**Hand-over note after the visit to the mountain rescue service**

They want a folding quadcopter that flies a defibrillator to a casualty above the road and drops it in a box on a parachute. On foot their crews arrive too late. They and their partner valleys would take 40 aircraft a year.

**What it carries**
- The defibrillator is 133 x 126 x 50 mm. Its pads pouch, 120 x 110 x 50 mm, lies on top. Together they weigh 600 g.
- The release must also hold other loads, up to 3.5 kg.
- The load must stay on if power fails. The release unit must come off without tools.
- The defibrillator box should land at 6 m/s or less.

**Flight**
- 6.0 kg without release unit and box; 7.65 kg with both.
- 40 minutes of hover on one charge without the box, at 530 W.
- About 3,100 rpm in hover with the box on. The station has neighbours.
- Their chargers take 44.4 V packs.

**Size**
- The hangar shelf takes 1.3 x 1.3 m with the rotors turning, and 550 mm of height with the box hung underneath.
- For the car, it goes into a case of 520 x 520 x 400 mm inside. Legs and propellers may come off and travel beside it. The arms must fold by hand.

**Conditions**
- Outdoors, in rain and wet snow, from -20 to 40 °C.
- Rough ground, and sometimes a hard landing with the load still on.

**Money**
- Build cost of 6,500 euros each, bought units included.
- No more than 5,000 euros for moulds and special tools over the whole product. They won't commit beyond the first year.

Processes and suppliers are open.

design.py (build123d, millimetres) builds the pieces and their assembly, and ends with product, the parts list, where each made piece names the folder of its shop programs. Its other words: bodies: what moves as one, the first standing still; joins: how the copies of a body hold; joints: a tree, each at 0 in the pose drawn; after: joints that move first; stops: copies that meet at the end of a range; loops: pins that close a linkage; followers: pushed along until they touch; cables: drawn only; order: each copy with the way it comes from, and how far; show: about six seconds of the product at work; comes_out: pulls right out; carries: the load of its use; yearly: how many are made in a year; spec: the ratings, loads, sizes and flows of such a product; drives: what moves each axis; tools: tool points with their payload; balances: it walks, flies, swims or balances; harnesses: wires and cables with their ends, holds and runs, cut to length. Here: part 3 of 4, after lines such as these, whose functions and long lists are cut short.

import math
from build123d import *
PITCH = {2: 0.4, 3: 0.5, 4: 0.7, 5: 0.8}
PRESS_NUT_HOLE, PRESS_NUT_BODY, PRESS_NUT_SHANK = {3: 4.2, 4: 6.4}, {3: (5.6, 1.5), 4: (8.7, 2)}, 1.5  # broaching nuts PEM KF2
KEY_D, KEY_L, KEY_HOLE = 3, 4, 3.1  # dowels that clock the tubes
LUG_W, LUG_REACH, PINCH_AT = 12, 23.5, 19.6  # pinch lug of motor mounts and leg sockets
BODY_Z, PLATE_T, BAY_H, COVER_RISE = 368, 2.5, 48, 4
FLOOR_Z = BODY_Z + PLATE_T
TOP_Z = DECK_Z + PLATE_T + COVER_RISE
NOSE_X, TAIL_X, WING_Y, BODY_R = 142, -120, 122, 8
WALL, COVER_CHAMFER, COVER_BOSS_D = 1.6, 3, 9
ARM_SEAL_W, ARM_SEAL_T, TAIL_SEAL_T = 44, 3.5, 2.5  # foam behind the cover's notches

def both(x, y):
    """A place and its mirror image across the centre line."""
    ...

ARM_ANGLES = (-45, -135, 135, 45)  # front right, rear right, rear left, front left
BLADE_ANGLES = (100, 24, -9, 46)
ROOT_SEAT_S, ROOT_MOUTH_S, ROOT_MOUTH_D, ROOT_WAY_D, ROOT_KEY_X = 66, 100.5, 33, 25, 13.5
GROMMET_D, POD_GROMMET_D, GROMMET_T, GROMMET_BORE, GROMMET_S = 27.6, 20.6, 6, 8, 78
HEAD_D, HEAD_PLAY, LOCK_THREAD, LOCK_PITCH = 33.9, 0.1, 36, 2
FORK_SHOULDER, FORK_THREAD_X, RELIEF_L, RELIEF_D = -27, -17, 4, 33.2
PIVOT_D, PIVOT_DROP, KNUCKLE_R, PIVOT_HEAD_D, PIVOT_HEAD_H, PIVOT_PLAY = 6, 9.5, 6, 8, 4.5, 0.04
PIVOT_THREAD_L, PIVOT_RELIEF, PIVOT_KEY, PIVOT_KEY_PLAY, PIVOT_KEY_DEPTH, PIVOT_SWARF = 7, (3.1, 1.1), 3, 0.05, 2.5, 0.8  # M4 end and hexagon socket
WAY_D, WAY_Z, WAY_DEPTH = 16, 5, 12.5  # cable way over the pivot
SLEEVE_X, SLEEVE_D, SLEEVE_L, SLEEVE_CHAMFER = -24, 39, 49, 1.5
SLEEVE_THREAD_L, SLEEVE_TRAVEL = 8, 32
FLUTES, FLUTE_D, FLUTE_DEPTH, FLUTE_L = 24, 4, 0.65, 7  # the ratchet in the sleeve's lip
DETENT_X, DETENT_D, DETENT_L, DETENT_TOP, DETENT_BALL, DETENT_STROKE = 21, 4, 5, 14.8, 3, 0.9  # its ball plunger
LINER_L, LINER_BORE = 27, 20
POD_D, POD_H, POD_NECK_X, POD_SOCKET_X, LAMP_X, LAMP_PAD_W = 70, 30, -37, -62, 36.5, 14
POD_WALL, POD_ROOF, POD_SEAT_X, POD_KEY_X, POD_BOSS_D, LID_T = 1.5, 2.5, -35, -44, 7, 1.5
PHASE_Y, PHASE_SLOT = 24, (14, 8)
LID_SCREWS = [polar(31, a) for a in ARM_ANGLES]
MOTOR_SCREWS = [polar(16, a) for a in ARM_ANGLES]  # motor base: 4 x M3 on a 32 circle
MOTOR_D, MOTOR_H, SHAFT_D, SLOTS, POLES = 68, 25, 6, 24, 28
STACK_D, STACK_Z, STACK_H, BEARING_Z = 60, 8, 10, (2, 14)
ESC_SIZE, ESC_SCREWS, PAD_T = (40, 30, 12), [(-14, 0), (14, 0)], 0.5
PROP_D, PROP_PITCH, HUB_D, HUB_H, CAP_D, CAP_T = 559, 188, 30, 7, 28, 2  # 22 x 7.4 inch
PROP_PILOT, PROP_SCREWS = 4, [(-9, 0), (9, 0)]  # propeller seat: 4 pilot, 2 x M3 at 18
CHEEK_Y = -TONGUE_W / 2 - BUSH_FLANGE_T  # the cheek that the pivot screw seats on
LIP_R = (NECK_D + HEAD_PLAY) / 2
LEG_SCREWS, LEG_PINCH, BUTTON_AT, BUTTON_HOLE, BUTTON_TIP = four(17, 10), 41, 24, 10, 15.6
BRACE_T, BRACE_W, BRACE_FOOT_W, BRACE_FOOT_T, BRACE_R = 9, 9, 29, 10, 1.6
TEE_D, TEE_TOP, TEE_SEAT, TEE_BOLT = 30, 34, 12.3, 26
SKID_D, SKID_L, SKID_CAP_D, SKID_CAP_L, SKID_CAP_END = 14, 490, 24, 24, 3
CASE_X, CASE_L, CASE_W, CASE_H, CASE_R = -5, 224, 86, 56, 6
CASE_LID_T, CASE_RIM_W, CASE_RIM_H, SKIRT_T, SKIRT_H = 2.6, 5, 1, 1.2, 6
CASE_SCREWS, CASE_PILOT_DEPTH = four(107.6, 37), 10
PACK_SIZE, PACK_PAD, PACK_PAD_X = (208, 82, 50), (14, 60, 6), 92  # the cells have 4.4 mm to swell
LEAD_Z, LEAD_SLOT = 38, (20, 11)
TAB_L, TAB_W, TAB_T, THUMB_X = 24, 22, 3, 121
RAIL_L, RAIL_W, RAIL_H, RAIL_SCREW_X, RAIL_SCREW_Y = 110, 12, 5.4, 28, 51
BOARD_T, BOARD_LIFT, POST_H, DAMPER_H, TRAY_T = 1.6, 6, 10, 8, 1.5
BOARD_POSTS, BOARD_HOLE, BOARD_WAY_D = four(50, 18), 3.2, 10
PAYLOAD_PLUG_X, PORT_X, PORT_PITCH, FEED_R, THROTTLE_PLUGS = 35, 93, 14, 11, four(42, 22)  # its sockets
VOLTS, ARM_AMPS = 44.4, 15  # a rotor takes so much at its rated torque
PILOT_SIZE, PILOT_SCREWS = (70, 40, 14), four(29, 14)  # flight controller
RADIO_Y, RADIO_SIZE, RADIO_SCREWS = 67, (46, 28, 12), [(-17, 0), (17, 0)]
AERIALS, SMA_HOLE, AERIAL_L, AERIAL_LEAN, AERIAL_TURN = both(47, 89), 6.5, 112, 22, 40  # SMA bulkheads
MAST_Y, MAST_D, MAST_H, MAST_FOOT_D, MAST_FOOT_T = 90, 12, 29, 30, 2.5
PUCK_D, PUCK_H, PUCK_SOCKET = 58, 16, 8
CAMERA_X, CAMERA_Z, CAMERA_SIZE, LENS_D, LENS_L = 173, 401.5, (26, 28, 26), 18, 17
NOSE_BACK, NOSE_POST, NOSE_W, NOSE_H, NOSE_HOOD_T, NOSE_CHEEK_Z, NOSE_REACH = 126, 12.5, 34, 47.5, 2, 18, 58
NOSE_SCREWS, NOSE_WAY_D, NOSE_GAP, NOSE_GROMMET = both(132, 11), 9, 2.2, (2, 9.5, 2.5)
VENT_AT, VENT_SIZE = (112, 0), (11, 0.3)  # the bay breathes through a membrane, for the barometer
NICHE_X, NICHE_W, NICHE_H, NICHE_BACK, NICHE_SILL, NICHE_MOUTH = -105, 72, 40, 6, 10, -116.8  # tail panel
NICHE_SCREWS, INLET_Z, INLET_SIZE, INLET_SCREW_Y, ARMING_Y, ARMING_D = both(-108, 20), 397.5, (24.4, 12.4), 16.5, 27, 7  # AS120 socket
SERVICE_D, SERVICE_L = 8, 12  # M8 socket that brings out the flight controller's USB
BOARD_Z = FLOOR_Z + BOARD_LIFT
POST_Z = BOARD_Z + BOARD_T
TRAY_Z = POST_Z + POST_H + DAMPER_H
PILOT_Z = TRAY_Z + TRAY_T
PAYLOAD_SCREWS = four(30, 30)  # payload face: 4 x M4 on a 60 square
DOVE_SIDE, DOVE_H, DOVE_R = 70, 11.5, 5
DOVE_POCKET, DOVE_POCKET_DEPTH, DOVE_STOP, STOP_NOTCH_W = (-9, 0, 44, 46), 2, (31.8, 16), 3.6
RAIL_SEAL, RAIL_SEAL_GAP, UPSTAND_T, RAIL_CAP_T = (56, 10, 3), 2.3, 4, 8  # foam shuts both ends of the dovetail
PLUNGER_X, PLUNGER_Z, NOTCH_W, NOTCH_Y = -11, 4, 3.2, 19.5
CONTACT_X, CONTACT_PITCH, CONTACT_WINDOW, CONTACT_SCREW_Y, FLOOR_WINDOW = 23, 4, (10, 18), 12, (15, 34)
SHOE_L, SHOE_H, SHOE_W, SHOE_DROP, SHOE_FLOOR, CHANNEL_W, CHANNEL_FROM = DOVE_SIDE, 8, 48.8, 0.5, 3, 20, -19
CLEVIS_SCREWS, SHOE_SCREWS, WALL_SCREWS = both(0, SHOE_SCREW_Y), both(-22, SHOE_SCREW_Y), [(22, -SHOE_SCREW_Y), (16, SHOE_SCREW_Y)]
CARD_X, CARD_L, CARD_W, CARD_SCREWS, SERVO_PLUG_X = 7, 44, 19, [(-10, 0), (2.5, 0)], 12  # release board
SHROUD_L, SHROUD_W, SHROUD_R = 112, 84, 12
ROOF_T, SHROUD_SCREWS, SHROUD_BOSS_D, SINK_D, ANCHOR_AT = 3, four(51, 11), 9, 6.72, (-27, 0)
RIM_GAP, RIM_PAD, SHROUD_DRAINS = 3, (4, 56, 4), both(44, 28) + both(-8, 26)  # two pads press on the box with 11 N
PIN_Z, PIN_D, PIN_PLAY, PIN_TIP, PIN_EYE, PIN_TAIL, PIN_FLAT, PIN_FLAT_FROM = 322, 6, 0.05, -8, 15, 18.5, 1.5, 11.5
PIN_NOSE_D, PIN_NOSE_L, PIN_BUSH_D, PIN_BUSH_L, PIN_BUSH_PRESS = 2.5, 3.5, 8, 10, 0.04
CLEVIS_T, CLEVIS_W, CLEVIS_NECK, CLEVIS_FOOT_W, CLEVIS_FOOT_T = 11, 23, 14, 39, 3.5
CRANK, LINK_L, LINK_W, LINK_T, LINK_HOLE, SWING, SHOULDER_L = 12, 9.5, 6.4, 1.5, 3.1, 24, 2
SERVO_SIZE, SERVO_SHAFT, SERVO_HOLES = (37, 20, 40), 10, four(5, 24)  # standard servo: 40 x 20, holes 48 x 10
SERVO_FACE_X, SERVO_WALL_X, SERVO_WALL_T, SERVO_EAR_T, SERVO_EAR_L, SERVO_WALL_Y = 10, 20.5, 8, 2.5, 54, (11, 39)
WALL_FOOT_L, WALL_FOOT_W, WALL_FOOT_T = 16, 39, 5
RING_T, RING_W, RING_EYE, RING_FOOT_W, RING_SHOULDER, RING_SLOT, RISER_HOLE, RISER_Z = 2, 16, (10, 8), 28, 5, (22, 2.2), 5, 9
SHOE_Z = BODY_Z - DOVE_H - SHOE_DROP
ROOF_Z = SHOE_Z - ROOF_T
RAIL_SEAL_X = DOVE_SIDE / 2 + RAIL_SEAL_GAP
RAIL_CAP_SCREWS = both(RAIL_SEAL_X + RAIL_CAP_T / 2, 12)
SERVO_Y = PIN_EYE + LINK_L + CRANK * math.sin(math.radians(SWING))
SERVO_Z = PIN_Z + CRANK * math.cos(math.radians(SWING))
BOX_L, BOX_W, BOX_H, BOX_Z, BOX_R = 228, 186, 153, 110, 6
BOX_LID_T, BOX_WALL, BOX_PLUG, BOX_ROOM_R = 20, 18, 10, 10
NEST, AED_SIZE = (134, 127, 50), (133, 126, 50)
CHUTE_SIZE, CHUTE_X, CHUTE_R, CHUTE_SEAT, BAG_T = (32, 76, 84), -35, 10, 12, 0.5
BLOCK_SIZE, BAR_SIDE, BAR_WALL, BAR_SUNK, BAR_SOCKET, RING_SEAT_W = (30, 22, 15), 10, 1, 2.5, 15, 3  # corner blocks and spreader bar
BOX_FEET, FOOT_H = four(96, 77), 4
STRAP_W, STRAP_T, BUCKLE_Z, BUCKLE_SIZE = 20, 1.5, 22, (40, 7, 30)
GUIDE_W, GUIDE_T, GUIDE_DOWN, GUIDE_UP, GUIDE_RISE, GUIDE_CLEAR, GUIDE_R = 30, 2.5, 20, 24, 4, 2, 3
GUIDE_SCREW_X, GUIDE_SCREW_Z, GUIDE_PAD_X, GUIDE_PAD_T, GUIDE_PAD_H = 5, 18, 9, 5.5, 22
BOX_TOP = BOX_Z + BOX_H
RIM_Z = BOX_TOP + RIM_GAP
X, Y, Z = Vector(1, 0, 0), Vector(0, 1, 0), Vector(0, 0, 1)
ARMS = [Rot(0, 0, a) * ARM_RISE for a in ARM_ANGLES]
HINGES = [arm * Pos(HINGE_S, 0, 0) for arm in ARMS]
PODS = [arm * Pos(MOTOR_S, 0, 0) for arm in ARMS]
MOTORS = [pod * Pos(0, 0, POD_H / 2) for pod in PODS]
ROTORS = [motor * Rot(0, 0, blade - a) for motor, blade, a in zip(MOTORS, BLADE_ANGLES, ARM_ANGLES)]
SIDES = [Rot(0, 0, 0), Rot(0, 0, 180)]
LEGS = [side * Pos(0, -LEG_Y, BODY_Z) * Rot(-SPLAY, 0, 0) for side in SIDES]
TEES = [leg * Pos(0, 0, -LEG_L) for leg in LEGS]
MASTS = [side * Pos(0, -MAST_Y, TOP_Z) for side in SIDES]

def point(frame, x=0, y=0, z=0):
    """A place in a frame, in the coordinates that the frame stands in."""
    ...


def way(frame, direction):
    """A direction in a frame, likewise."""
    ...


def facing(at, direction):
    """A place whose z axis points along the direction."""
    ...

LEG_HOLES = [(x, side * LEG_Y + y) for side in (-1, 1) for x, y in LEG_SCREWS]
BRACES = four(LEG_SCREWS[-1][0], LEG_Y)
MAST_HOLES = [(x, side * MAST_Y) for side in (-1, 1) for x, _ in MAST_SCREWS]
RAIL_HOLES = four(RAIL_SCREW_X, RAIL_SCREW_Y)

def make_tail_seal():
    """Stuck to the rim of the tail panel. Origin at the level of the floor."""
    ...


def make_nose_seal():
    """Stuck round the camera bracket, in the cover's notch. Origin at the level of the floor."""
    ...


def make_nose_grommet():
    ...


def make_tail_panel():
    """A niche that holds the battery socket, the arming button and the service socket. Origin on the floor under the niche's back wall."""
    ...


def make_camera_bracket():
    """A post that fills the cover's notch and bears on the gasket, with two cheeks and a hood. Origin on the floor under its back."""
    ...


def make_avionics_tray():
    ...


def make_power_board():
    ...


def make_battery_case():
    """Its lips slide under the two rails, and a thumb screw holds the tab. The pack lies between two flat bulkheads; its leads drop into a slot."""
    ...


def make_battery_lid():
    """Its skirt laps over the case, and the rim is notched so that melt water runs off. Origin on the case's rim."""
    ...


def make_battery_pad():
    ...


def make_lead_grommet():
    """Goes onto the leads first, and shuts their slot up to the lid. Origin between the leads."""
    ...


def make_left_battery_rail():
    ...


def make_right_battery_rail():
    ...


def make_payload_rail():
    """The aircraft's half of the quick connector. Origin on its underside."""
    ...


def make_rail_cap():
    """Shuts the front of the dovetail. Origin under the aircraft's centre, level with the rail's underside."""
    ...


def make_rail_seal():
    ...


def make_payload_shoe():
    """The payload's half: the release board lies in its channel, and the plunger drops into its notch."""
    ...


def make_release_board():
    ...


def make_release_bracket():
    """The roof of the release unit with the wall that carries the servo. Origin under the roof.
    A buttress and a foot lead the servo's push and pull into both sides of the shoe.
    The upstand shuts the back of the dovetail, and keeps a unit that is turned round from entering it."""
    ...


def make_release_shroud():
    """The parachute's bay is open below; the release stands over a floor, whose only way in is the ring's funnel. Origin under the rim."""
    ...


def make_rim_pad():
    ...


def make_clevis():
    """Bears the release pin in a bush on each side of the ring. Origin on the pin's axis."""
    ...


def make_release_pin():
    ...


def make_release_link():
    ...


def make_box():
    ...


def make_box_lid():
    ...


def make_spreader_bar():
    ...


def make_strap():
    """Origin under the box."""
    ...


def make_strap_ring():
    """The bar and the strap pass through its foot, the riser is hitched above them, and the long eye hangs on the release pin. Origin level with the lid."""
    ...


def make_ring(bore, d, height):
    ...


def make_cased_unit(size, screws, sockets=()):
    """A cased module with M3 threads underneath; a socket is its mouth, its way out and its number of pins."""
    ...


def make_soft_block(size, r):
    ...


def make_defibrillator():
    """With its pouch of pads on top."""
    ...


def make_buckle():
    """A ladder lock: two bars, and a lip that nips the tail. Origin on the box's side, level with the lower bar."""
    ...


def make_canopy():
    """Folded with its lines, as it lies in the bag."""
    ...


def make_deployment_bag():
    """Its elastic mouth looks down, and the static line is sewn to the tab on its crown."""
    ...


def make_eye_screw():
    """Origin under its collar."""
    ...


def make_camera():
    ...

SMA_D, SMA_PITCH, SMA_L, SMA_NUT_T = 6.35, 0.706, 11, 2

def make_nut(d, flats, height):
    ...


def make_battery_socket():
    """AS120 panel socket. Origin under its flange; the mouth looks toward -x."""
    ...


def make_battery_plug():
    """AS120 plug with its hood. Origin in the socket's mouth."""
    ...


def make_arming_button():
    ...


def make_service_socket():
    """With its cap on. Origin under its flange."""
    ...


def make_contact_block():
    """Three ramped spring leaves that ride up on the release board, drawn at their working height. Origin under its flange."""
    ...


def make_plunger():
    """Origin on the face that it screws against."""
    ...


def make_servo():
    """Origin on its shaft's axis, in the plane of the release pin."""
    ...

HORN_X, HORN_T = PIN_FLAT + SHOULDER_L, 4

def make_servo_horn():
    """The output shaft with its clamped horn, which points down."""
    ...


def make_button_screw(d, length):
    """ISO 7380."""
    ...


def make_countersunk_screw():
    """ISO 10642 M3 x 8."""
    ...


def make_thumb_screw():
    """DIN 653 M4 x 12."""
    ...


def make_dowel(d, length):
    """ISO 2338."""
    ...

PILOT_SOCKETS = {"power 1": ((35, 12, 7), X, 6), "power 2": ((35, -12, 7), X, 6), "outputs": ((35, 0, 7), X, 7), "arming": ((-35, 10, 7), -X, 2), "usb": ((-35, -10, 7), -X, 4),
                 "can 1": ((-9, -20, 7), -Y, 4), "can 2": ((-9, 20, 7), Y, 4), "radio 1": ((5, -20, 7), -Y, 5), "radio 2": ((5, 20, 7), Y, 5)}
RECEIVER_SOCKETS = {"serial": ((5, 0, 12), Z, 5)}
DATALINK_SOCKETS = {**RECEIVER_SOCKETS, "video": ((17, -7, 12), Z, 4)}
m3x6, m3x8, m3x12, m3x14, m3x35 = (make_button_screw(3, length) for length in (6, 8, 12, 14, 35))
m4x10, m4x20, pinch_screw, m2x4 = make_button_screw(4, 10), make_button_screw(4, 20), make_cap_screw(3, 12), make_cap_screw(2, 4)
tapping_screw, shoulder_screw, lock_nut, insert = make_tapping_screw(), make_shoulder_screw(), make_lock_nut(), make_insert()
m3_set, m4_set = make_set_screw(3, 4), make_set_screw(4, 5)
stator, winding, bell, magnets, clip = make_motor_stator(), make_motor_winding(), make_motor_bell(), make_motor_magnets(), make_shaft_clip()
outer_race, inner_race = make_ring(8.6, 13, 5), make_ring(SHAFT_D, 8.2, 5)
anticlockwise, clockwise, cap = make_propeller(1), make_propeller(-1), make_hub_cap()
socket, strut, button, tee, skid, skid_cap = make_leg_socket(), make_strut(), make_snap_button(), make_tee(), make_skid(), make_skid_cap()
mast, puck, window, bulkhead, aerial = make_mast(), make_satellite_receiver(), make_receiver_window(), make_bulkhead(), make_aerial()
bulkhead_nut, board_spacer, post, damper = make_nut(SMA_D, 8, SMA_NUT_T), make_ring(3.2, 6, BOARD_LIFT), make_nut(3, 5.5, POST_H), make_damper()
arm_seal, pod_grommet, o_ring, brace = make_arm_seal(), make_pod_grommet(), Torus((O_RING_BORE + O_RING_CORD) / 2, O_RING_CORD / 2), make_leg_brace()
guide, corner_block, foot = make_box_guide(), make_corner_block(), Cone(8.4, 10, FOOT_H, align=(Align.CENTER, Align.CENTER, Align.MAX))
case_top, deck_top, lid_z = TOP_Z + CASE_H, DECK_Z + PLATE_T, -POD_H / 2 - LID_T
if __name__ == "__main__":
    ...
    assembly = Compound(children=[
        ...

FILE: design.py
        *[pod * facing((x, y, lid_z), -Z) * m3x6 for pod in PODS for x, y in ESC_SCREWS],  # Controller screw, thread lock
        *[pod * facing((x, y, lid_z), -Z) * m3x8 for pod in PODS for x, y in LID_SCREWS],  # Pod screw, thread lock

        *[motor * stator for motor in MOTORS],  # Motor stator
        *[motor * winding for motor in MOTORS],  # Motor winding
        *[motor * Pos(0, 0, z) * outer_race for motor in MOTORS for z in BEARING_Z],  # Motor bearing outer ring
        *[rotor * Pos(0, 0, z) * inner_race for rotor in ROTORS for z in BEARING_Z],  # Motor bearing inner ring
        *[rotor * bell for rotor in ROTORS],  # Motor bell
        *[rotor * magnets for rotor in ROTORS],  # Motor magnets
        *[rotor * Pos(0, 0, 1.3) * clip for rotor in ROTORS],  # Motor clip
        *[motor * facing((x, y, -POD_ROOF), -Z) * m3x8 for motor in MOTORS for x, y in MOTOR_SCREWS],  # Motor screw, thread lock
        *[rotor * Pos(0, 0, MOTOR_H) * anticlockwise for rotor in ROTORS[0::2]],  # Propeller CCW
        *[rotor * Pos(0, 0, MOTOR_H) * clockwise for rotor in ROTORS[1::2]],  # Propeller CW
        *[rotor * Pos(0, 0, MOTOR_H + HUB_H) * cap for rotor in ROTORS],  # Hub cap
        *[rotor * Pos(x, y, MOTOR_H + HUB_H + CAP_T) * m3x14 for rotor in ROTORS for x, y in PROP_SCREWS],  # Hub screw, thread lock

        *[leg * socket for leg in LEGS],  # Leg socket
        *[Location((x, y, FLOOR_Z)) * brace for x, y in BRACES],  # Leg brace
        *[Location((x, y, FLOOR_Z + BRACE_FOOT_T)) * m4x20 for x, y in LEG_HOLES],  # Leg screw, thread lock
        *[Location((x, y, deck_top)) * m4x10 for x, y in BRACES],  # Brace screw, thread lock
        *[leg * facing((LUG_W / 2, PINCH_AT, -LEG_PINCH), X) * pinch_screw for leg in LEGS],  # Pinch screw, nylon patch
        *[place * Pos(0, 0, TEE_SEAT) * strut for place in TEES],  # Strut
        *[leg * Pos(0, 0, -BUTTON_AT) * button for leg in LEGS],  # Snap button
        *[place * tee for place in TEES],  # Tee
        *[place * facing((TEE_D / 2, 0, TEE_BOLT), X) * m3x35 for place in TEES],  # Tee bolt
        *[place * facing((-TEE_D / 2, 0, TEE_BOLT), -X) * lock_nut for place in TEES],  # Lock nut
        *[place * Pos(0, 0, SKID_D / 2 + 5) * m4_set for place in TEES],  # Skid set screw, thread lock
        *[place * skid for place in TEES],  # Skid
        *[place * facing((end * SKID_L / 2, 0, 0), X * end) * skid_cap for place in TEES for end in (-1, 1)],  # Skid cap

        Location((0, -RAIL_SCREW_Y, TOP_Z)) * make_right_battery_rail(),  # Right battery rail-1
        Location((0, RAIL_SCREW_Y, TOP_Z)) * make_left_battery_rail(),  # Left battery rail-1
        *[Location((x, y, TOP_Z + RAIL_H)) * m3x14 for x, y in RAIL_HOLES],  # Rail screw, nylon patch
        Location((CASE_X, 0, TOP_Z)) * make_battery_case(),  # Battery case-1
        Location((CASE_X, 0, TOP_Z + WALL)) * make_soft_block(PACK_SIZE, 3),  # Battery pack-1
        Plane.YZ.location * Pos(0, TOP_Z + LEAD_Z, CASE_X - CASE_L / 2 + WALL) * make_lead_grommet(),  # Lead grommet-1
        *[Location((CASE_X + x, 0, case_top - PACK_PAD[2])) * make_battery_pad() for x in (-PACK_PAD_X, PACK_PAD_X)],  # Battery pad
        Location((CASE_X, 0, case_top)) * make_battery_lid(),  # Battery lid-1
        *[Location((CASE_X + x, y, case_top + CASE_LID_T)) * tapping_screw for x, y in CASE_SCREWS],  # Tapping screw
        Location((THUMB_X, 0, TOP_Z + TAB_T)) * make_thumb_screw(),  # Thumb screw-1

        *[Location((x, y, FLOOR_Z)) * board_spacer for x, y in BOARD_POSTS],  # Board spacer
        Location((0, 0, BOARD_Z)) * make_power_board(),  # Power board-1
        *[facing((x, y, BODY_Z), -Z) * m3x14 for x, y in BOARD_POSTS],  # Stack screw, thread lock
        *[Location((x, y, POST_Z)) * post for x, y in BOARD_POSTS],  # Tray post
        *[Location((x, y, POST_Z + POST_H)) * damper for x, y in BOARD_POSTS],  # Damper
        Location((0, 0, TRAY_Z)) * make_avionics_tray(),  # Avionics tray-1
        *[Location((x, y, PILOT_Z)) * m3x6 for x, y in BOARD_POSTS],  # Tray screw, nylon patch
        *[facing((x, y, TRAY_Z), -Z) * m3x6 for x, y in PILOT_SCREWS],  # Tray screw, nylon patch
        Location((0, 0, PILOT_Z)) * make_cased_unit(PILOT_SIZE, PILOT_SCREWS, PILOT_SOCKETS.values()),  # Flight controller-1
        Location((0, -RADIO_Y, FLOOR_Z)) * make_cased_unit(RADIO_SIZE, RADIO_SCREWS, RECEIVER_SOCKETS.values()),  # Control receiver-1
        Location((0, RADIO_Y, FLOOR_Z)) * make_cased_unit(RADIO_SIZE, RADIO_SCREWS, DATALINK_SOCKETS.values()),  # Data radio-1
        *[Location((x, y, FLOOR_Z)) * bulkhead for x, y in AERIALS],  # Aerial jack
        *[facing((x, y, BODY_Z), -Z) * bulkhead_nut for x, y in AERIALS],  # Jack nut
        *[Location((x, y, BODY_Z - SMA_NUT_T), (0, 0, math.copysign(AERIAL_TURN, y))) * aerial for x, y in AERIALS],  # Aerial
        *[place * mast for place in MASTS],  # Mast
        *[Location((x, y, TOP_Z + MAST_FOOT_T)) * m3x12 for x, y in MAST_HOLES],  # Mast screw, nylon patch
        *[place * Pos(0, 0, MAST_H) * puck for place in MASTS],  # Satellite receiver
        *[place * Pos(0, 0, MAST_H) * window for place in MASTS],  # Receiver window
        *[place * facing((0, -MAST_D / 2 - 4, MAST_H - PUCK_SOCKET / 2), -Y) * m3_set for place in MASTS],  # Mast set screw, nylon patch
        Location((NOSE_BACK, 0, FLOOR_Z)) * make_camera_bracket(),  # Camera bracket-1
        Plane.YZ.location * Pos(0, FLOOR_Z, NOSE_X - (WALL + TAIL_SEAL_T) / 2) * make_nose_seal(),  # Nose seal-1
        facing((NOSE_X, 0, CAMERA_Z), -X) * make_nose_grommet(),  # Nose grommet-1
        Location((*VENT_AT, FLOOR_Z + VENT_SIZE[1] / 2)) * Cylinder(VENT_SIZE[0] / 2, VENT_SIZE[1]),  # Vent-1
        Location((CAMERA_X, 0, CAMERA_Z)) * make_camera(),  # Camera-1
        *[facing((CAMERA_X, side * NOSE_W / 2, CAMERA_Z), Y * side) * m3x8 for side in (-1, 1)],  # Camera screw, nylon patch
        Location((NICHE_X, 0, FLOOR_Z)) * make_tail_panel(),  # Tail panel-1
        Plane.YZ.location * Pos(0, FLOOR_Z, NICHE_MOUTH - TAIL_SEAL_T) * make_tail_seal(),  # Tail seal-1
        Location((NICHE_X, 0, INLET_Z)) * make_battery_socket(),  # Power socket-1
        Location((NICHE_X - 2, 0, INLET_Z)) * make_battery_plug(),  # Power plug-1
        *[facing((NICHE_X - 2, side * INLET_SCREW_Y, INLET_Z), -X) * m3x8 for side in (-1, 1)],  # Socket screw, nylon patch
        facing((NICHE_X, ARMING_Y, INLET_Z), -X) * make_arming_button(),  # Arming button-1
        facing((NICHE_X + NICHE_BACK, ARMING_Y, INLET_Z), X) * make_nut(ARMING_D, 10, 2),  # Button nut-1
        facing((NICHE_X, -ARMING_Y, INLET_Z), -X) * make_service_socket(),  # Service socket-1
        facing((NICHE_X + NICHE_BACK, -ARMING_Y, INLET_Z), X) * make_nut(SERVICE_D, 10, 2),  # Service nut-1
        *[facing((x, y, FLOOR_Z), -Z) * insert for x, y in NOSE_SCREWS + NICHE_SCREWS],  # Insert
        *[facing((NICHE_X, side * INLET_SCREW_Y, INLET_Z), -X) * insert for side in (-1, 1)],  # Insert
        *[Location((x, y, ROOF_Z)) * insert for x, y in SHROUD_SCREWS],  # Insert

        Location((0, 0, BODY_Z - DOVE_H)) * make_payload_rail(),  # Payload rail-1
        *[Location((x, y, FLOOR_Z)) * m4x10 for x, y in PAYLOAD_SCREWS],  # Belly screw, thread lock
        Location((*DOVE_STOP, BODY_Z - 2 * KEY_L)) * make_dowel(KEY_D, 2 * KEY_L),  # Stop pin-1
        Location((CONTACT_X, 0, BODY_Z)) * make_contact_block(),  # Contact block-1
        *[Location((x, y, BODY_Z + 1.5)) * m2x4 for x, y in both(CONTACT_X, CONTACT_SCREW_Y)],  # Contact screw, thread lock
        facing((PLUNGER_X, -DOVE_SIDE / 2, BODY_Z - DOVE_H + PLUNGER_Z), -Y) * make_plunger(),  # Index plunger-1
        Location((0, 0, BODY_Z - DOVE_H)) * make_rail_cap(),  # Rail cap-1

        *[Plane.YZ.location * Pos(0, z, x) * make_rail_seal() for x, z in ((-RAIL_SEAL_X, SHOE_Z), (RAIL_SEAL_X - RAIL_SEAL[2], BODY_Z - DOVE_H))],  # Rail seal
        Location((0, 0, SHOE_Z)) * make_payload_shoe(),  # Payload shoe-1
        Location((0, 0, SHOE_Z + SHOE_FLOOR + BOARD_T), (180, 0, 0)) * make_release_board(),  # Release board-1
        *[Location((x, y, SHOE_Z + SHOE_FLOOR + BOARD_T)) * make_button_screw(3, 5) for x, y in CARD_SCREWS],  # Board screw, nylon patch
        Location((0, 0, ROOF_Z)) * make_release_bracket(),  # Release bracket-1
        *[facing((x, y, ROOF_Z), -Z) * m3x8 for x, y in SHOE_SCREWS],  # Shoe screw, nylon patch
        *[facing((x, y, ROOF_Z - WALL_FOOT_T), -Z) * m3x14 for x, y in WALL_SCREWS],  # Bracket screw, nylon patch
        Location((0, 0, PIN_Z)) * make_clevis(),  # Clevis-1
        *[facing((0, side * CLEVIS_W / 2, PIN_Z), Y * -side) * make_ring(PIN_D, PIN_BUSH_D + PIN_BUSH_PRESS, PIN_BUSH_L) for side in (-1, 1)],  # Clevis bush
        Location((*ANCHOR_AT, ROOF_Z), (180, 0, 0)) * make_eye_screw(),  # Static line anchor-1
        *[facing((x, y, ROOF_Z - CLEVIS_FOOT_T), -Z) * m3x14 for x, y in CLEVIS_SCREWS],  # Clevis screw, nylon patch
        Location((0, 0, PIN_Z)) * make_release_pin(),  # Release pin-1
        Plane.YZ.location * Pos(PIN_EYE + LINK_L / 2, PIN_Z, PIN_FLAT + (SHOULDER_L - LINK_T) / 2) * make_release_link(),  # Release link-1
        facing((HORN_X, PIN_EYE, PIN_Z), X) * shoulder_screw,  # Link screw, thread lock-1
        facing((PIN_FLAT, PIN_EYE + LINK_L, PIN_Z), -X) * shoulder_screw,  # Link screw, thread lock-2
        Location((0, SERVO_Y, SERVO_Z)) * make_servo(),  # Servo-1
        Location((0, SERVO_Y, SERVO_Z), (-SWING, 0, 0)) * make_servo_horn(),  # Servo horn-1
        *[facing((SERVO_WALL_X - SERVO_EAR_T, SERVO_Y + y, SERVO_Z - SERVO_SHAFT + z), -X) * tapping_screw for y, z in SERVO_HOLES],  # Tapping screw
        *[Location((x, y, FLOOR_Z)) * tapping_screw for x, y in RAIL_CAP_SCREWS],  # Tapping screw
        Location((0, 0, RIM_Z)) * make_release_shroud(),  # Release shroud-1
        *[side * Pos((SHROUD_L - RIM_PAD[0]) / 2, 0, RIM_Z - RIM_PAD[2]) * make_rim_pad() for side in SIDES],  # Rim pad
        *[Location((x, y, SHOE_Z)) * make_countersunk_screw() for x, y in SHROUD_SCREWS],  # Shroud screw, nylon patch
        *[side * Pos(0, SHROUD_W / 2, BOX_TOP) * guide for side in SIDES],  # Box guide
        *[side * facing((x, SHROUD_W / 2 + GUIDE_T, BOX_TOP + GUIDE_SCREW_Z), Y) * m3x14 for side in SIDES for x in (-GUIDE_SCREW_X, GUIDE_SCREW_X)],  # Guide screw
        *[side * facing((x, SHROUD_W / 2 - GUIDE_PAD_T, BOX_TOP + GUIDE_SCREW_Z), -Y) * lock_nut for side in SIDES for x in (-GUIDE_SCREW_X, GUIDE_SCREW_X)],  # Lock nut

        Location((0, 0, BOX_Z)) * make_box(),  # Box-1
        Location((0, 0, BOX_TOP - BOX_LID_T)) * make_box_lid(),  # Box lid-1
        *[side * Location((0, BOX_W / 2, z), (0, turn, 0)) * corner_block for z, turn in ((BOX_TOP, 0), (BOX_Z, 180)) for side in SIDES],  # Corner block
        Location((0, 0, BOX_TOP - BAR_SUNK - BAR_SIDE / 2)) * make_spreader_bar(),  # Spreader bar-1
        *[Location((x, y, BOX_Z)) * foot for x, y in BOX_FEET],  # Box pad
        Location((0, 0, BOX_TOP - BOX_LID_T - BOX_PLUG - 2 * NEST[2])) * make_defibrillator(),  # Defibrillator-1
        Location((0, 0, BOX_Z)) * make_strap(),  # Strap-1
        Location((0, RING_T / 2, BOX_TOP), (90, 0, 0)) * make_strap_ring(),  # Strap ring-1
        Location((0, -BOX_W / 2, BOX_Z + BUCKLE_Z)) * make_buckle(),  # Buckle-1
        Location((CHUTE_X, 0, BOX_TOP - CHUTE_SEAT)) * make_canopy(),  # Parachute-1
        Location((CHUTE_X, 0, BOX_TOP - CHUTE_SEAT - BAG_T)) * make_deployment_bag(),  # Deployment bag-1
    ])

# ================================================================ product
ALUMINIUM, STRONG_ALUMINIUM, SHEET_ALUMINIUM, ANODISED = "aluminium 6061-T6", "aluminium 7075-T6", "aluminium 5052-H32", "#2a2b2e anodised"
LAMINATE = "phenolic laminate"
CARBON_TUBE = "roll-wrapped carbon and epoxy tube, T700 plies at 0 and 90 degrees under a 3K twill, 70 GPa"
CARBON_PLATE = "pressed carbon and epoxy plate, 3K twill, plies at 0, 45 and 90 degrees"
BOX_FOAM = "rigid expanded polystyrene, 35 kg/m3"
PRINTED = "ASA"
BLACK, CARBON, ORANGE, SCREW = "#26272b plastic", "#2b2b2d plastic", "#e2571f plastic", "blackened steel"
MOTOR = "brushless outrunner motor 6010, 24 slots 28 poles, 180 rpm/V, 44.4 V 58 A, 2.9 N m peak, sensorless"
SERVO = "sealed standard servo 40 x 20, 6 V 2 A, 2 N m, metal gears 250:1, potentiometer, with horn"
GNSS = "RTK GNSS receiver with antenna and compass, CAN, 5 V 0.2 A"
DETENT = "smooth spring ball plunger 4 x 5, ball 3, stroke 0.9, 12 to 22 N"
CHUTE = "ripstop nylon cargo parachute 1.2 m, with riser, deployment bag and 150 mm static line"
ARM_NUMBERS, PAIR = (1, 2, 3, 4), (1, 2)
PROPELLERS = {1: "Propeller CCW-1", 2: "Propeller CW-1", 3: "Propeller CCW-2", 4: "Propeller CW-2"}
LOCK_ENGAGED = FORK_THREAD_X - SLEEVE_X  # the sleeve is off its thread after 3.5 turns, and is slid the rest of its way
UNSCREWED = 360 * LOCK_ENGAGED / LOCK_PITCH
STOWED = {n: (60 + a - blade + 90) % 180 - 90 for n, a, blade in zip(ARM_NUMBERS, ARM_ANGLES, BLADE_ANGLES)}  # blades aslant, so that they pass each other when folded


def thread(male, d, start, end, pitch=None):
    return {"male": male, "d": d, "pitch": pitch or PITCH[d], "from": list(start), "to": list(end)}


def m3_threads(places, start, end):
    return [thread(False, 3, (x, y, start), (x, y, end)) for x, y in places]


def made(names, material, finish, **more):
    return {name: {"folder": name.lower().replace(" ", "_"), "material": material, "finish": finish, **more} for name in names}


def standard(names, size, **more):
    return {name: {"bought": size, **more} for name in names}


def unit(name, material, finish, grams, **more):
    return {"bought": name, "material": material, "finish": finish, "grams": grams, **more}


def copies(name, first, last):
    return [f"{name}-{k}" for k in range(first, last + 1)]


def share(name, n, each):
    """The copies that belong to arm or leg n."""
    return copies(name, each * (n - 1) + 1, each * n)


def put(what, direction=None, travel=20):
    step = {"put": [what] if isinstance(what, str) else what}
    return step if direction is None else {**step, "from": list(direction), "travel": travel}


def group(name, *steps):
    return {"group": name, "steps": list(steps)}


PIECES = {
    **made(["Lower plate", "Upper plate", "Avionics tray", "Strut", "Skid"], LAMINATE, CARBON),
    **made(["Inner tube", "Outer tube"], CARBON_TUBE, CARBON),
    **made(["Cover", "Tail panel", "Camera bracket", "Battery case", "Battery lid", "Left battery rail", "Right battery rail", "Rail cap", "Release bracket", "Release shroud",
            "Corner block"], PRINTED, BLACK),
    **made(["Spacer", "Arm root", "Hinge tongue", "Tube insert", "Motor mount", "Leg socket", "Tee", "Mast", "Payload rail", "Payload shoe", "Clevis"], ALUMINIUM, ANODISED),
    **made(["Hinge fork"], ALUMINIUM, ANODISED, threads=[thread(True, LOCK_THREAD, (FORK_THREAD_X, 0, 0), (FORK_SHOULDER, 0, 0), LOCK_PITCH),
                                                         thread(False, 4, (0, CHEEK_Y, -PIVOT_DROP), (0, CHEEK_Y - PIVOT_THREAD_L, -PIVOT_DROP))]),
    **made(["Pivot screw, thread lock"], "stainless steel 303", "stainless steel", folder="pivot_screw", threads=[thread(True, 4, (0, 0, -PIVOT_RELIEF[1]), (0, 0, -PIVOT_THREAD_L))]),
    **made(["Lock sleeve"], ALUMINIUM, ANODISED, threads=[thread(False, LOCK_THREAD, (0, 0, 0), (0, 0, SLEEVE_THREAD_L), LOCK_PITCH)]),
    **made(["Leg brace"], STRONG_ALUMINIUM, ANODISED),
    **made(["Pod lid", "Hub cap", "Box guide"], SHEET_ALUMINIUM, ANODISED),
    **made(["Spreader bar"], "aluminium 6063-T6", ANODISED),
    **made(["Release link"], "phosphor bronze", "bronze"),
    **made(["Strap ring"], "stainless steel 304", "stainless steel"),
    **made(["Release pin"], "stainless steel 303", "stainless steel"),
    **made(["Hinge bush"], "acetal (POM)", "black plastic"),
    **made(["Grommet", "Pod grommet", "Lead grommet", "Nose grommet"], "rubber EPDM", "black rubber"),
    **made(["Gasket", "Arm seal", "Tail seal", "Nose seal", "Rail seal", "Rim pad", "Battery pad"], "foam", "black rubber"),  # closed-cell EPDM foam
    **made(["Box", "Box lid"], "foam", ORANGE),  # BOX_FOAM under a sprayed polyurethane skin
    **made(["Strap"], "fabric", "black fabric"),
    **made(["Power board", "Release board"], "FR4", "green plastic"),
    "Motor stator": unit(MOTOR, "aluminium", ANODISED, 116, threads=m3_threads(MOTOR_SCREWS, 0, 7)),
    "Motor winding": unit(MOTOR, "copper", "copper", 66),
    "Motor bell": unit(MOTOR, "aluminium", ANODISED, 76, threads=m3_threads(PROP_SCREWS, MOTOR_H, MOTOR_H - 5.5)),
    "Motor magnets": unit(MOTOR, "steel", "nickel", 28),
    "Motor bearing outer ring": unit(MOTOR, "steel", "steel", 2),
    "Motor bearing inner ring": unit(MOTOR, "steel", "steel", 0.9),
    "Motor clip": unit(MOTOR, "steel", "steel", 0.2),
    "Propeller CCW": unit("carbon propeller 22 x 7.4 inch, two blades, anticlockwise", "carbon fibre", "#47484b plastic", 44),
    "Propeller CW": unit("carbon propeller 22 x 7.4 inch, two blades, clockwise", "carbon fibre", "#47484b plastic", 44),
    "Speed controller": unit("brushless speed controller (ESC) 12S 44.4 V 60 A, potted, with lamp output", "aluminium", ANODISED, 42, threads=m3_threads(ESC_SCREWS, 0, 6)),
    "Thermal pad": unit("thermal pad 40 x 30 x 0.5", "silicone", "grey rubber", 1.5),
    "Navigation light": unit("sealed LED light 8 mm, 5 V 0.3 W", "PC", "#3a3033 plastic", 1.5),
    "Disc spring": unit("disc spring DIN 2093 12 x 6.2 x 0.6, free height 0.95", "stainless spring steel 301", "stainless steel", 0.4, flexible=True),
    "Pivot shim": unit("shim washer DIN 988 6 x 12 x 0.3", "stainless steel", "stainless steel", 0.2),
    "Detent body": unit(DETENT, "stainless steel", "stainless steel", 0.3),
    "Detent ball": unit(DETENT, "stainless steel", "stainless steel", 0.1),
    "Sleeve stop ring": unit("round wire snap ring DIN 7993 A30", "stainless spring steel 301", SCREW, 2.2, flexible=True),
    "Snap button": unit("single snap button clip 10 mm for 25 tube", "stainless spring steel 301", "stainless steel", 5, flexible=True),
    "Skid cap": unit("rubber end cap for 14 tube", "rubber EPDM", "black rubber", 7),
    "Battery pack": unit("semi-solid lithium-polymer battery 12S 44.4 V 10 Ah 444 Wh 10C, with fuse, balancing and protection board, thermistor and 8 AWG leads", "plastic", "dark grey plastic", 1900),
    "Thumb screw": unit("DIN 653 knurled thumb screw M4x12, with nylon patch", "stainless steel", SCREW, 6, threads=[thread(True, 4, (0, 0, 0), (0, 0, -12))]),
    "Board spacer": unit("nylon spacer 3.2 x 6 x 6", "PA6", "white plastic", 0.2),
    "Tray post": unit("hexagon standoff M3 x 10, tapped through", "aluminium", "aluminium", 0.5, threads=m3_threads([(0, 0)], 0, POST_H)),
    "Damper": unit("silicone vibration damper 8 x 8, M3 stud and M3 thread", "silicone", "blue rubber", 1,
                   threads=[thread(True, 3, (0, 0, 0), (0, 0, -4)), *m3_threads([(0, 0)], DAMPER_H, 2.8)]),
    "Flight controller": unit("cased flight controller, two IMUs and barometer, 5 V 0.6 A", "plastic", "#d96a1e plastic", 45, threads=m3_threads(PILOT_SCREWS, 0, 6)),
    "Control receiver": unit("radio control receiver 868 MHz, 5 V 0.1 A", "plastic", "dark grey plastic", 15, threads=m3_threads(RADIO_SCREWS, 0, 6)),
    "Data radio": unit("telemetry and video radio 2.4 GHz, 5 V 0.7 A", "aluminium", "aluminium", 28, threads=m3_threads(RADIO_SCREWS, 0, 6)),
    "Aerial jack": unit("SMA bulkhead jack with U.FL pigtail", "brass", "brass", 3, threads=[thread(True, SMA_D, (0, 0, 0), (0, 0, -SMA_L), SMA_PITCH)]),
    "Jack nut": unit("SMA nut 1/4-36", "brass", "brass", 0.4, threads=[thread(False, SMA_D, (0, 0, 0), (0, 0, SMA_NUT_T), SMA_PITCH)]),
    "Aerial": unit("hinged rod antenna with SMA plug", "plastic", BLACK, 12, threads=[thread(False, SMA_D, (0, 0, 0), (0, 0, -7.5), SMA_PITCH)]),
    "Satellite receiver": unit(GNSS, "plastic", "#3b3b3f plastic", 40, threads=[thread(False, 3, (0, -10, -PUCK_SOCKET / 2), (0, -6, -PUCK_SOCKET / 2))]),
    "Receiver window": unit(GNSS, "PC", "#c4c4c6 plastic", 6),
    "Camera": unit("sealed pilot's camera 28 mm, 5 V 0.2 A", "plastic", BLACK, 24, threads=[thread(False, 3, (0, 14 * s, 0), (0, 8 * s, 0)) for s in (-1, 1)]),
    "Power socket": unit("AS120 panel socket, 5 mm contacts, 60 A, 120 A peak", "PA6", "black plastic", 15),
    "Power plug": unit("anti-spark AS120 plug with hood, 5 mm contacts, 60 A, 120 A peak", "PA6", "black plastic", 12),
    "Arming button": unit("sealed push button M7, momentary", "plastic", "red plastic", 3, threads=[thread(True, ARMING_D, (0, 0, 0), (0, 0, -12), 0.75)]),
    "Button nut": unit("panel nut M7 x 0.75", "brass", "nickel", 0.7, threads=[thread(False, ARMING_D, (0, 0, 0), (0, 0, 2), 0.75)]),
    "Service socket": unit("sealed M8 panel socket, 4 pins, with leads and screw cap", "brass", "nickel", 6, threads=[thread(True, SERVICE_D, (0, 0, 0), (0, 0, -SERVICE_L), 0.5)]),
    "Service nut": unit("panel nut M8 x 0.5", "brass", "nickel", 0.6, threads=[thread(False, SERVICE_D, (0, 0, 0), (0, 0, 2), 0.5)]),
    "Vent": unit("self-adhesive membrane vent 11 mm", "plastic", "white plastic", 0.1),
    "Contact block": unit("spring leaf connector for side entry, 3 gold contacts at 4 mm, 3 A, 1 mm preload, potted, with sealing flange", "plastic", "black plastic", 2),
    "Index plunger": unit("spring index plunger M5, 3 mm pin, 5 mm stroke, with knob", "stainless steel", SCREW, 7, threads=[thread(True, 5, (0, 0, 0), (0, 0, -10))]),
    "Servo": unit(SERVO, "plastic", "black plastic", 58),
    "Servo horn": unit(SERVO, "aluminium", "aluminium", 4, threads=[thread(False, 2, (HORN_X, 0, -CRANK), (HORN_X + HORN_T, 0, -CRANK))]),
    "Link screw, thread lock": unit("shoulder screw M2, shoulder 3 x 2", "stainless steel", "stainless steel", 0.5, threads=[thread(True, 2, (0, 0, -SHOULDER_L), (0, 0, -SHOULDER_L - 3.5))]),
    "Buckle": unit("tension buckle for 20 mm webbing", "acetal (POM)", "black plastic", 8),
    "Parachute": unit(CHUTE, "fabric", "red fabric", 72),
    "Deployment bag": unit(CHUTE, "fabric", "red fabric", 8),
    "Static line anchor": unit("eye screw M4x10 with collar and nylon patch", "stainless steel", "stainless steel", 3, threads=[thread(True, 4, (0, 0, 0), (0, 0, -10))]),
    "Clevis bush": unit("PTFE-lined wrapped bush ISO 3547 6 x 8 x 10", "PTFE", "dark grey plastic", 1.6),
    "Defibrillator": unit("pocket defibrillator with pads", "plastic", "yellow plastic", 600, prop=True),
    # Liquid thread lock cracks ASA: screws near plastics have a nylon patch, and heads that bear on ASA are drawn to 0.15 N m.
    **standard(["Board screw, nylon patch"], "ISO7380 M3x5"),
    **standard(["Controller screw, thread lock", "Tray screw, nylon patch"], "ISO7380 M3x6", finish=SCREW),
    **standard(["Floor screw, nylon patch", "Deck screw, thread lock", "Pod screw, thread lock", "Motor screw, thread lock", "Camera screw, nylon patch",
                "Socket screw, nylon patch", "Shoe screw, nylon patch"], "ISO7380 M3x8", finish=SCREW),
    **standard(["Shroud screw, nylon patch"], "ISO10642 M3x8", finish=SCREW),
    **standard(["Cover screw, nylon patch", "Mast screw, nylon patch"], "ISO7380 M3x12", finish=SCREW),
    **standard(["Hub screw, thread lock", "Rail screw, nylon patch", "Stack screw, thread lock", "Clevis screw, nylon patch", "Bracket screw, nylon patch",
                "Guide screw"], "ISO7380 M3x14", finish=SCREW),
    **standard(["Tee bolt"], "ISO7380 M3x35", finish=SCREW),
    **standard(["Root screw, thread lock", "Belly screw, thread lock", "Brace screw, thread lock"], "ISO7380 M4x10", finish=SCREW),
    **standard(["Leg screw, thread lock"], "ISO7380 M4x20", finish=SCREW),
    **standard(["Pinch screw, nylon patch"], "ISO4762 M3x12", finish=SCREW),
    **standard(["Contact screw, thread lock"], "ISO4762 M2x4"),
    **standard(["Tapping screw"], "TAPPING 2.9x9.5", finish=SCREW),
    **standard(["Mast set screw, nylon patch"], "ISO4026 M3x4"),
    **standard(["Skid set screw, thread lock"], "ISO4026 M4x5"),
    **standard(["Lock nut"], "ISO10511 M3", finish=SCREW),
    **{name: unit(f"broaching nut PEM KFS2-M{d} for laminate, knurled shank", "stainless steel", "stainless steel", grams,
                  threads=[thread(False, d, (0, 0, -PRESS_NUT_SHANK), (0, 0, PRESS_NUT_BODY[d][1]))]) for name, d, grams in (("Press nut", 3, 0.3), ("Battery nut", 4, 1))},
    **standard(["Insert"], "INSERT M3x6"),
    **standard(["Tube pin"], "ISO2338 3x4"),
    **standard(["Stop pin"], "ISO2338 3x8"),
    **standard(["Sleeve O-ring"], "ORING 27x1.5", material="rubber EPDM"),
    **standard(["Box pad"], "FOOT 20x4"),
}


def motor_fixed(n):
    return [f"Motor stator-{n}", f"Motor winding-{n}", *share("Motor bearing outer ring", n, 2)]


def motor_turning(n):
    return [f"Motor bell-{n}", f"Motor magnets-{n}", f"Motor clip-{n}", *share("Motor bearing inner ring", n, 2)]


def arm_bodies(n):
    singles = ("Hinge tongue", "Sleeve O-ring", "Detent body", "Sleeve stop ring", "Outer tube", "Tube insert", "Pod grommet", "Motor mount", "Navigation light", "Pod lid",
               "Thermal pad", "Speed controller")
    sets = (("Hinge bush", 2), ("Pinch screw, nylon patch", 2), ("Controller screw, thread lock", 2), ("Pod screw, thread lock", 4), ("Motor screw, thread lock", 4))
    return {f"arm {n}": [*(f"{name}-{n}" for name in singles), *(c for name, each in sets for c in share(name, n, each)), f"Tube pin-{n + 8}", f"Tube pin-{n + 12}", *motor_fixed(n)],
            f"sleeve {n}": [f"Lock sleeve-{n}"], f"ball {n}": [f"Detent ball-{n}"],
            f"rotor {n}": [*motor_turning(n), PROPELLERS[n], f"Hub cap-{n}", *share("Hub screw, thread lock", n, 2)]}


def arm_joins(n):
    return [[f"Inner tube-{n}", f"Arm root-{n}", "glue"], [f"Hinge fork-{n}", f"Inner tube-{n}", "glue"], [f"Outer tube-{n}", f"Hinge tongue-{n}", "glue"],
            [f"Tube insert-{n}", f"Outer tube-{n}", "glue"], [f"Motor mount-{n}", f"Outer tube-{n}", "clamp"], [f"Navigation light-{n}", f"Motor mount-{n}", "glue"],
            [f"Grommet-{n}", f"Inner tube-{n}", "press"], [f"Pod grommet-{n}", f"Tube insert-{n}", "press"], [f"Arm seal-{n}", f"Arm root-{n}", "glue"],
            [f"Detent body-{n}", f"Hinge tongue-{n}", "press"], [f"Sleeve stop ring-{n}", f"Hinge tongue-{n}", "snap"],
            *([bush, f"Hinge tongue-{n}", "press"] for bush in share("Hinge bush", n, 2)),
            *([f"Tube pin-{n + 4 * k}", f"{host}-{n}", "press"] for k, host in enumerate(("Arm root", "Hinge fork", "Hinge tongue", "Motor mount")))]


def arm_joints(n):
    hinge, motor, ball_in = HINGES[n - 1], MOTORS[n - 1], DETENT_TOP - LIP_R - FLUTE_DEPTH
    return [{"name": f"fold {n}", "type": "hinge", "on": "frame", "moves": f"arm {n}", "at": point(hinge, z=-PIVOT_DROP), "axis": way(hinge, Y), "range": [0, 90],
             "after": {f"lock {n}.turn": UNSCREWED, f"lock {n}.slide": SLEEVE_TRAVEL, f"rotor {n}": STOWED[n]}, "holds_by": [f"Lock sleeve-{n}", f"Hinge fork-{n}"]},
            {"name": f"lock {n}", "type": "turn-slide", "on": f"arm {n}", "moves": f"sleeve {n}", "at": point(hinge), "axis": way(hinge, X),
             "range": {"slide": [0, SLEEVE_TRAVEL], "turn": [0, UNSCREWED]}},
            {"name": f"click {n}", "type": "slide", "on": f"arm {n}", "moves": f"ball {n}", "at": point(hinge, DETENT_X, 0, -DETENT_TOP), "axis": way(hinge, -Z),
             "range": [ball_in, ball_in + DETENT_STROKE]},
            {"name": f"rotor {n}", "type": "hinge", "on": f"arm {n}", "moves": f"rotor {n}", "at": point(motor), "axis": way(motor, Z)}]


def arm_steps(n):
    """Each arm is built, wired and run on the bench, and then screwed to the lower plate."""
    out, side, up = (Vector(way(ARMS[n - 1], v)) for v in (X, Y, Z))
    return [group(f"outer arm {n}", put(f"Hinge tongue-{n}"), put(f"Sleeve O-ring-{n}", out, 60), put([f"Detent body-{n}", f"Detent ball-{n}"], -up),
                  put(f"Hinge bush-{2 * n - 1}", -side), put(f"Hinge bush-{2 * n}", side),
                  put(f"Outer tube-{n}", out, 60), put(f"Tube pin-{n + 8}", -up), put(f"Tube insert-{n}", out, 40), put(f"Pod grommet-{n}", out, 40)),
            group(f"pod {n}", put(f"Motor mount-{n}"), put(f"Navigation light-{n}", out), put(motor_fixed(n) + motor_turning(n), up),
                  put(share("Motor screw, thread lock", n, 4), -up, 45)),
            group(f"pod lid {n}", put(f"Pod lid-{n}"), put(f"Thermal pad-{n}", up), put(f"Speed controller-{n}", up), put(share("Controller screw, thread lock", n, 2), -up)),
            group(f"whole arm {n}", put(f"Inner tube-{n}"), put(f"Grommet-{n}", -out, 30), put(f"Hinge fork-{n}", out, 40), put(f"Tube pin-{n + 4}", -up),
                  put(f"Arm seal-{n}", -out, 50), put(f"Arm root-{n}", -out, 50), put(f"Tube pin-{n}", Z),
                  put(f"@outer arm {n}", out), put(f"Pivot shim-{n}", -up), put(f"Disc spring-{n}", -up), put(f"Pivot screw, thread lock-{n}", side, 40),
                  {**put(f"Lock sleeve-{n}", out, 210), "aside": {f"Detent ball-{n}": list(up * FLUTE_DEPTH)}}, put(f"Sleeve stop ring-{n}", out, 130),
                  put(f"@pod {n}", out, 40), put(f"Tube pin-{n + 12}", -up), put(share("Pinch screw, nylon patch", n, 2), up),
                  put(f"@pod lid {n}", -up, 30), put(share("Pod screw, thread lock", n, 4), -up)),
            put(f"@whole arm {n}", Z, 60), put(share("Root screw, thread lock", n, 4), -Z)]


def leg_steps(n):
    ahead, up = (Vector(way(LEGS[n - 1], v)) for v in (X, Z))
    return [group(f"leg {n}", put(f"Tee-{n}"), put(f"Skid-{n}", ahead, 280), put(f"Skid set screw, thread lock-{n}", up, 40), put(f"Skid cap-{2 * n - 1}", -ahead, 30),
                  put(f"Skid cap-{2 * n}", ahead, 30), put(f"Strut-{n}", up, 30), put(f"Tee bolt-{n}", ahead, 45), put(f"Lock nut-{n}", -ahead), put(f"Snap button-{n}", up, 60)),
            put(f"@leg {n}", -up, 50), put(f"Pinch screw, nylon patch-{n + 8}", ahead, 30)]


ORDER = [
    put("Lower plate-1"), put(["Gasket-1", "Vent-1"], Z),
    group("payload rail", put("Payload rail-1"), put("Stop pin-1", Z), put("Contact block-1", Z), put(copies("Contact screw, thread lock", 1, 2), Z)),
    put("@payload rail", -Z), put(copies("Belly screw, thread lock", 1, 4), Z),
    group("rail cap", put("Rail cap-1"), put("Rail seal-2", -X)), put("@rail cap", -Z), put(copies("Tapping screw", 9, 10), Z),
    put(copies("Leg socket", 1, 2), -Z), put(copies("Leg brace", 1, 4), Z), put(copies("Leg screw, thread lock", 1, 8), Z, 60),
    put(copies("Aerial jack", 1, 2), Z), put(copies("Jack nut", 1, 2), -Z),
    *(step for n in ARM_NUMBERS for step in arm_steps(n)),
    put(copies("Spacer", 1, 8), Z, 60), put(["Control receiver-1", "Data radio-1"], Z, 60),
    group("nose", put("Camera bracket-1"), put(copies("Insert", 1, 2), -Z), put("Nose seal-1", Z, 60), put("Nose grommet-1", X, 50),
          put("Camera-1", X, 40), put("Camera screw, nylon patch-1", -Y), put("Camera screw, nylon patch-2", Y)),
    put("@nose", Z, 60),
    group("tail", put("Tail panel-1"), put(copies("Insert", 3, 4), -Z), put(copies("Insert", 5, 6), -X, 30), put("Power socket-1", -X, 40),
          put(copies("Socket screw, nylon patch", 1, 2), -X, 30), put("Arming button-1", -X, 40), put("Button nut-1", X),
          put("Service socket-1", -X, 40), put("Service nut-1", X), put("Tail seal-1", -X)),
    put("@tail", Z, 60), put(copies("Floor screw, nylon patch", 1, 16), -Z),
    put(copies("Stack screw, thread lock", 1, 4), -Z), put(copies("Board spacer", 1, 4), Z, 60),
    group("power board", put("Power board-1")), put("@power board", Z, 60), put(copies("Tray post", 1, 4), Z, 60),
    put(copies("Damper", 1, 4), Z, 50),
    group("tray", put("Avionics tray-1"), put("Flight controller-1", Z), put(copies("Tray screw, nylon patch", 5, 8), -Z)),
    put("@tray", Z, 40), put(copies("Tray screw, nylon patch", 1, 4), Z, 40),
    group("deck", put("Upper plate-1"), put([*copies("Press nut", 1, 8), "Battery nut-1"], -Z)),
    put("@deck", Z), put(copies("Root screw, thread lock", 17, 32), Z), put(copies("Brace screw, thread lock", 1, 4), Z), put(copies("Deck screw, thread lock", 1, 4), Z),
    put("Cover-1", Z, 70), put(copies("Cover screw, nylon patch", 1, 4), Z),
    put(["Right battery rail-1", "Left battery rail-1"], Z), put(copies("Rail screw, nylon patch", 1, 4), Z),
    put(copies("Mast", 1, 2), Z), put(copies("Mast screw, nylon patch", 1, 4), Z, 50),
    *(put([f"Satellite receiver-{n}", f"Receiver window-{n}"], Z) for n in PAIR), put("Mast set screw, nylon patch-1", -Y, 30), put("Mast set screw, nylon patch-2", Y, 30),
    *(step for n in PAIR for step in leg_steps(n)),
    group("release pin", put("Release pin-1"), put("Release link-1", X), put("Link screw, thread lock-1", X)),
    group("shroud", put("Release shroud-1"), put(copies("Insert", 7, 10), Z), put("Box guide-1", Y), put(copies("Guide screw", 1, 2), Y), put(copies("Lock nut", 3, 4), -Y, 10),
          put("Box guide-2", -Y), put(copies("Guide screw", 3, 4), -Y), put(copies("Lock nut", 5, 6), Y, 10), put(copies("Rim pad", 1, 2), -Z)),
    group("clevis", put("Clevis-1"), put("Clevis bush-1", -Y), put("Clevis bush-2", Y)),
    group("roof", put("Release bracket-1"), put("Rail seal-1", X)),
    group("release", put("Payload shoe-1"), put("Release board-1", Z), put(copies("Board screw, nylon patch", 1, 2), Z), put("@roof", -Z), put(copies("Shoe screw, nylon patch", 1, 2), -Z),
          put(copies("Bracket screw, nylon patch", 1, 2), -Z),
          put("Static line anchor-1", -Z), put("@clevis", -Z), put(copies("Clevis screw, nylon patch", 1, 2), -Z), put("@release pin", Y, 40), put(["Servo-1", "Servo horn-1"], Y, 40),
          put(copies("Tapping screw", 5, 8), -X), put("Link screw, thread lock-2", -X), put("@shroud", -Z, 70), put(copies("Shroud screw, nylon patch", 1, 4), Z)),
    put("@release", -X, 110), {"put": ["Index plunger-1"], "path": [[0, -24, 0], [0, 0, -4], [-80, 0, 0]]}, put(copies("Aerial", 1, 2), -Z),
    *(step for n in ARM_NUMBERS for what in (PROPELLERS[n], f"Hub cap-{n}", share("Hub screw, thread lock", n, 2)) for step in [put(what, way(ARMS[n - 1], Z))]),
    group("battery lid", put("Battery lid-1"), put(copies("Battery pad", 1, 2), -Z)),
    group("battery", put("Battery case-1"), put(["Battery pack-1", "Lead grommet-1"], Z, 60), put("@battery lid", Z), put(copies("Tapping screw", 1, 4), Z)),
    {"put": ["@battery"], "path": [[RAIL_L, 0, 0], [0, 0, 80]]}, put("Thumb screw-1", Z), put("Power plug-1", -X, 30),
    group("hanger", put("Spreader bar-1"), put("Strap ring-1", Y, 100), put("Corner block-1", Y), put("Corner block-2", -Y)),
    group("box", put("Box-1"), put(copies("Box pad", 1, 4) + copies("Corner block", 3, 4), -Z), put("Defibrillator-1", Z, 130), put("Box lid-1", Z), put("@hanger", Z),
          put("Buckle-1", -Y), {"put": ["Strap-1"], "in_place": "threaded"}, put(["Parachute-1", "Deployment bag-1"], Z)),
    put("@box", -Z, 90),  # as before every flight: the servo draws the pin, the box goes up to the rim pads, and the servo shuts the pin
]


# Supply rails
#   44.4 V  battery, AS120 plug, 8 AWG, shunts on the power board: 23 A in hover, 60 A with all rotors at their rated torque; the flight controller limits the sum
#           to 90 A (2.6 times the take-off weight in thrust), within which one rotor may take its 58 A for seconds
#   5 V A and 5 V B  two converters on the power board, each with its own fuse, surge stopper and current monitor; either one alone feeds the flight controller and all behind it, 2 A
#   6 V  converter on the power board, fused at 2 A, for the payload
# Drives, sensors and buttons
#   rotors 1 to 4  one 60 A speed controller in each pod; 12 AWG pair with an XT60 plug and throttle pair with a GH plug in "Arm n", three phases in "Motor n"; no brake, no encoder
#   navigation lights  the speed controllers' lamp outputs, "Lamp n"
#   release servo  flight controller output 5, by "Outputs", "Payload", the spring contacts and "Servo"
#   current and voltage monitors  I2C in "Power n"; satellite receivers  CAN in "Satellite n"; radios  serial lines in "Radio n"; camera  "Video" to the data radio
#   arming button  flight controller input, "Arming"; unarmed, or on the transmitter's stop switch, all four throttles are cut
def on_board(reference, board="Power board-1", **more):
    return {"board": board, "ref": reference, **more}


def end(copy, by, at, out, row, frame=Location(), **more):
    return {"on": copy, "by": by, "at": point(frame, *at), "out": way(frame, out), "row": way(frame, row), **more}


def taped(copy, at, along, frame):
    return {"by": "tape", "on": copy, "at": point(frame, *at), "along": way(frame, along)}


def plug(copy, origin, socket, **more):
    at, out, pins = socket
    return end(copy, f"JST GH {pins}", at, out, Y if out.X else X, Pos(*origin), keyed="label", **more)


def pilot(socket):
    return plug("Flight controller-1", (0, 0, PILOT_Z), PILOT_SOCKETS[socket])


def lead(name, after, first, last, via, wires, cover=None, holds=None):
    """One run between two ends, wired pin to pin; a wire is its net, its size and colour, and its amps."""
    run = ["a", *(list(p) if isinstance(p, tuple) else p for p in via), "b"]
    return {"name": name, "after": after, "ends": {"a": first, "b": last}, "holds": holds or {}, "runs": [{"via": run, "cover": cover} if cover else run],
            "wires": [[wire[0], f"a.{k}", f"b.{k}", *wire[1:]] for k, wire in enumerate(wires, 1) if wire]}


def pair(plus, gauge, amps):
    return [(plus, f"AWG{gauge} silicone red", amps), ("GND", f"AWG{gauge} silicone black", amps)]


def signals(*nets):
    return [(net, f"AWG28 silicone {colour}", 0.01) for net, colour in zip(nets, ("white", "yellow", "blue", "green", "orange"))]


def fed(amps, *nets):
    """5 V on the first pin, ground on the last."""
    plus, minus = pair("+5V", 28, amps)
    return [plus, *signals(*nets), minus]


SIGNAL_GROUND = ("GND", "AWG28 silicone black", 0.01)
ESC_TOP, PORT_Z = PAD_T + ESC_SIZE[2] - POD_H / 2, PILOT_Z + PILOT_SIZE[2] / 2


def arm_harnesses(n):
    arm, hinge, pod, controller = ARMS[n - 1], HINGES[n - 1], PODS[n - 1], f"Speed controller-{n}"
    slack = [point(hinge, *at) for at in ((-108, 8, 0), (-70, -8, 0), (-30, 0, 3), (0, 0, WAY_Z), (30, 0, 3), (70, 5.5, 0), (112, -5.5, 0))]
    pins = ("feed.2", "feed.1", "throttle.1", "throttle.2")
    return [{"name": f"Arm {n}", "after": f"@pod {n}",
             "ends": {"feed": on_board(f"J{n + 1}", after="@power board"), "throttle": on_board(f"J{n + 9}", after="@power board"),
                      "esc": end(controller, "solder", (12, 4, ESC_TOP + 3.5), Vector(-0.6, -0.8), Vector(-0.8, 0.6), pod, pitch=5)},
             "holds": {"root": {"by": f"Grommet-{n}", "at": point(arm, GROMMET_S + GROMMET_T / 2), "along": way(arm, X)},
                       "pod": {"by": f"Pod grommet-{n}", "at": point(pod, POD_SEAT_X - LINER_L + GROMMET_T / 2), "along": way(arm, X)}},
             "runs": [["feed", 46, "root"], ["throttle", 58, point(arm, ROOT_SEAT_S - 8, 0, 3), "root"],
                      {"via": ["root", 309, *slack, "pod", 84, point(pod, -8, -13, 5), "esc"], "cover": "braid"}],
             "wires": [[net, pin, f"esc.{k}", *wire] for k, (pin, (net, *wire)) in enumerate(zip(pins, [*pair("VBAT", 12, ARM_AMPS), *signals(f"M{n}"), SIGNAL_GROUND]), 1)]},
            lead(f"Motor {n}", f"@pod {n}", end(f"Motor stator-{n}", "lead", (0, PHASE_Y, POD_H / 2), -Z, X, pod), end(controller, "solder", (2, -ESC_SIZE[1] / 2 - 2, ESC_TOP - 5), X, Z, pod, pitch=3.5),
                 [82, point(pod, 12, 19, 5), point(pod, 24, 6, 6), point(pod, 23, -8, 5)], [(phase, "AWG16 silicone black", 20) for phase in "UVW"]),
            lead(f"Lamp {n}", f"@pod {n}", end(f"Navigation light-{n}", "lead", (LAMP_X - 4, 0, 0), -X, Y, pod), end(controller, "solder", (-8, ESC_SIZE[1] / 2, ESC_TOP - 4), Y, X, pod),
                 [80, point(pod, 25, 12, -6), point(pod, 4, 28, -8)], pair("LAMP", 28, 0.06), "twisted")]


def wing_harnesses(n):
    side, radio = 2 * n - 3, ("Control receiver-1", "Data radio-1")[n - 1]
    origin, (x, y) = (0, side * RADIO_Y, FLOOR_Z), AERIALS[n - 1]
    rail = "AB"[n - 1]
    plus, minus = pair(f"+5V_{rail}", 26, 1)
    return [lead(f"Power {n}", "@tray", on_board(f"J{n + 5}", keyed="label"), pilot(f"power {n}"), [70, (70, -side * PORT_PITCH, PORT_Z)],
                 [plus, plus, *signals(f"SCL_{rail}", f"SDA_{rail}"), minus, minus]),
            lead(f"Radio {n}", "@tray", pilot(f"radio {n}"), plug(radio, origin, RECEIVER_SOCKETS["serial"]), [60, (5, side * 50, PORT_Z)], fed((0.1, 0.9)[n - 1], "TX>RX", "RX>TX", "RSSI")),
            lead(f"Satellite {n}", "@tray", pilot(f"can {n}"), plug(f"Satellite receiver-{n}", (0, side * MAST_Y, TOP_Z), ((0, 0, MAST_H), -Z, 4)),
                 [52, "radio", 130, (-8, side * 108, 386), (2, side * 106, 396), (0, side * MAST_Y, PORT_Z + 6), (0, side * MAST_Y, TOP_Z)], fed(0.2, "CAN_H", "CAN_L"), "twisted",
                 {"radio": taped(radio, (-9, 0, RADIO_SIZE[2] + 1.2), Y * side, Pos(*origin))}),
            {"name": f"Aerial {n}", "after": radio, "runs": [["a", 65, [x - 12, y, FLOOR_Z + 22], "b"]], "cables": [{"kind": "coax", "d": 1.13, "from": "a", "to": "b"}],
             "ends": {"a": end(f"Aerial jack-{n}", "lead", (x, y, FLOOR_Z + 8), Z, X), "b": end(radio, "U.FL", (-2, side * 10, RADIO_SIZE[2]), Z, Y, Pos(*origin), exit=[1, 0, 0])}}]
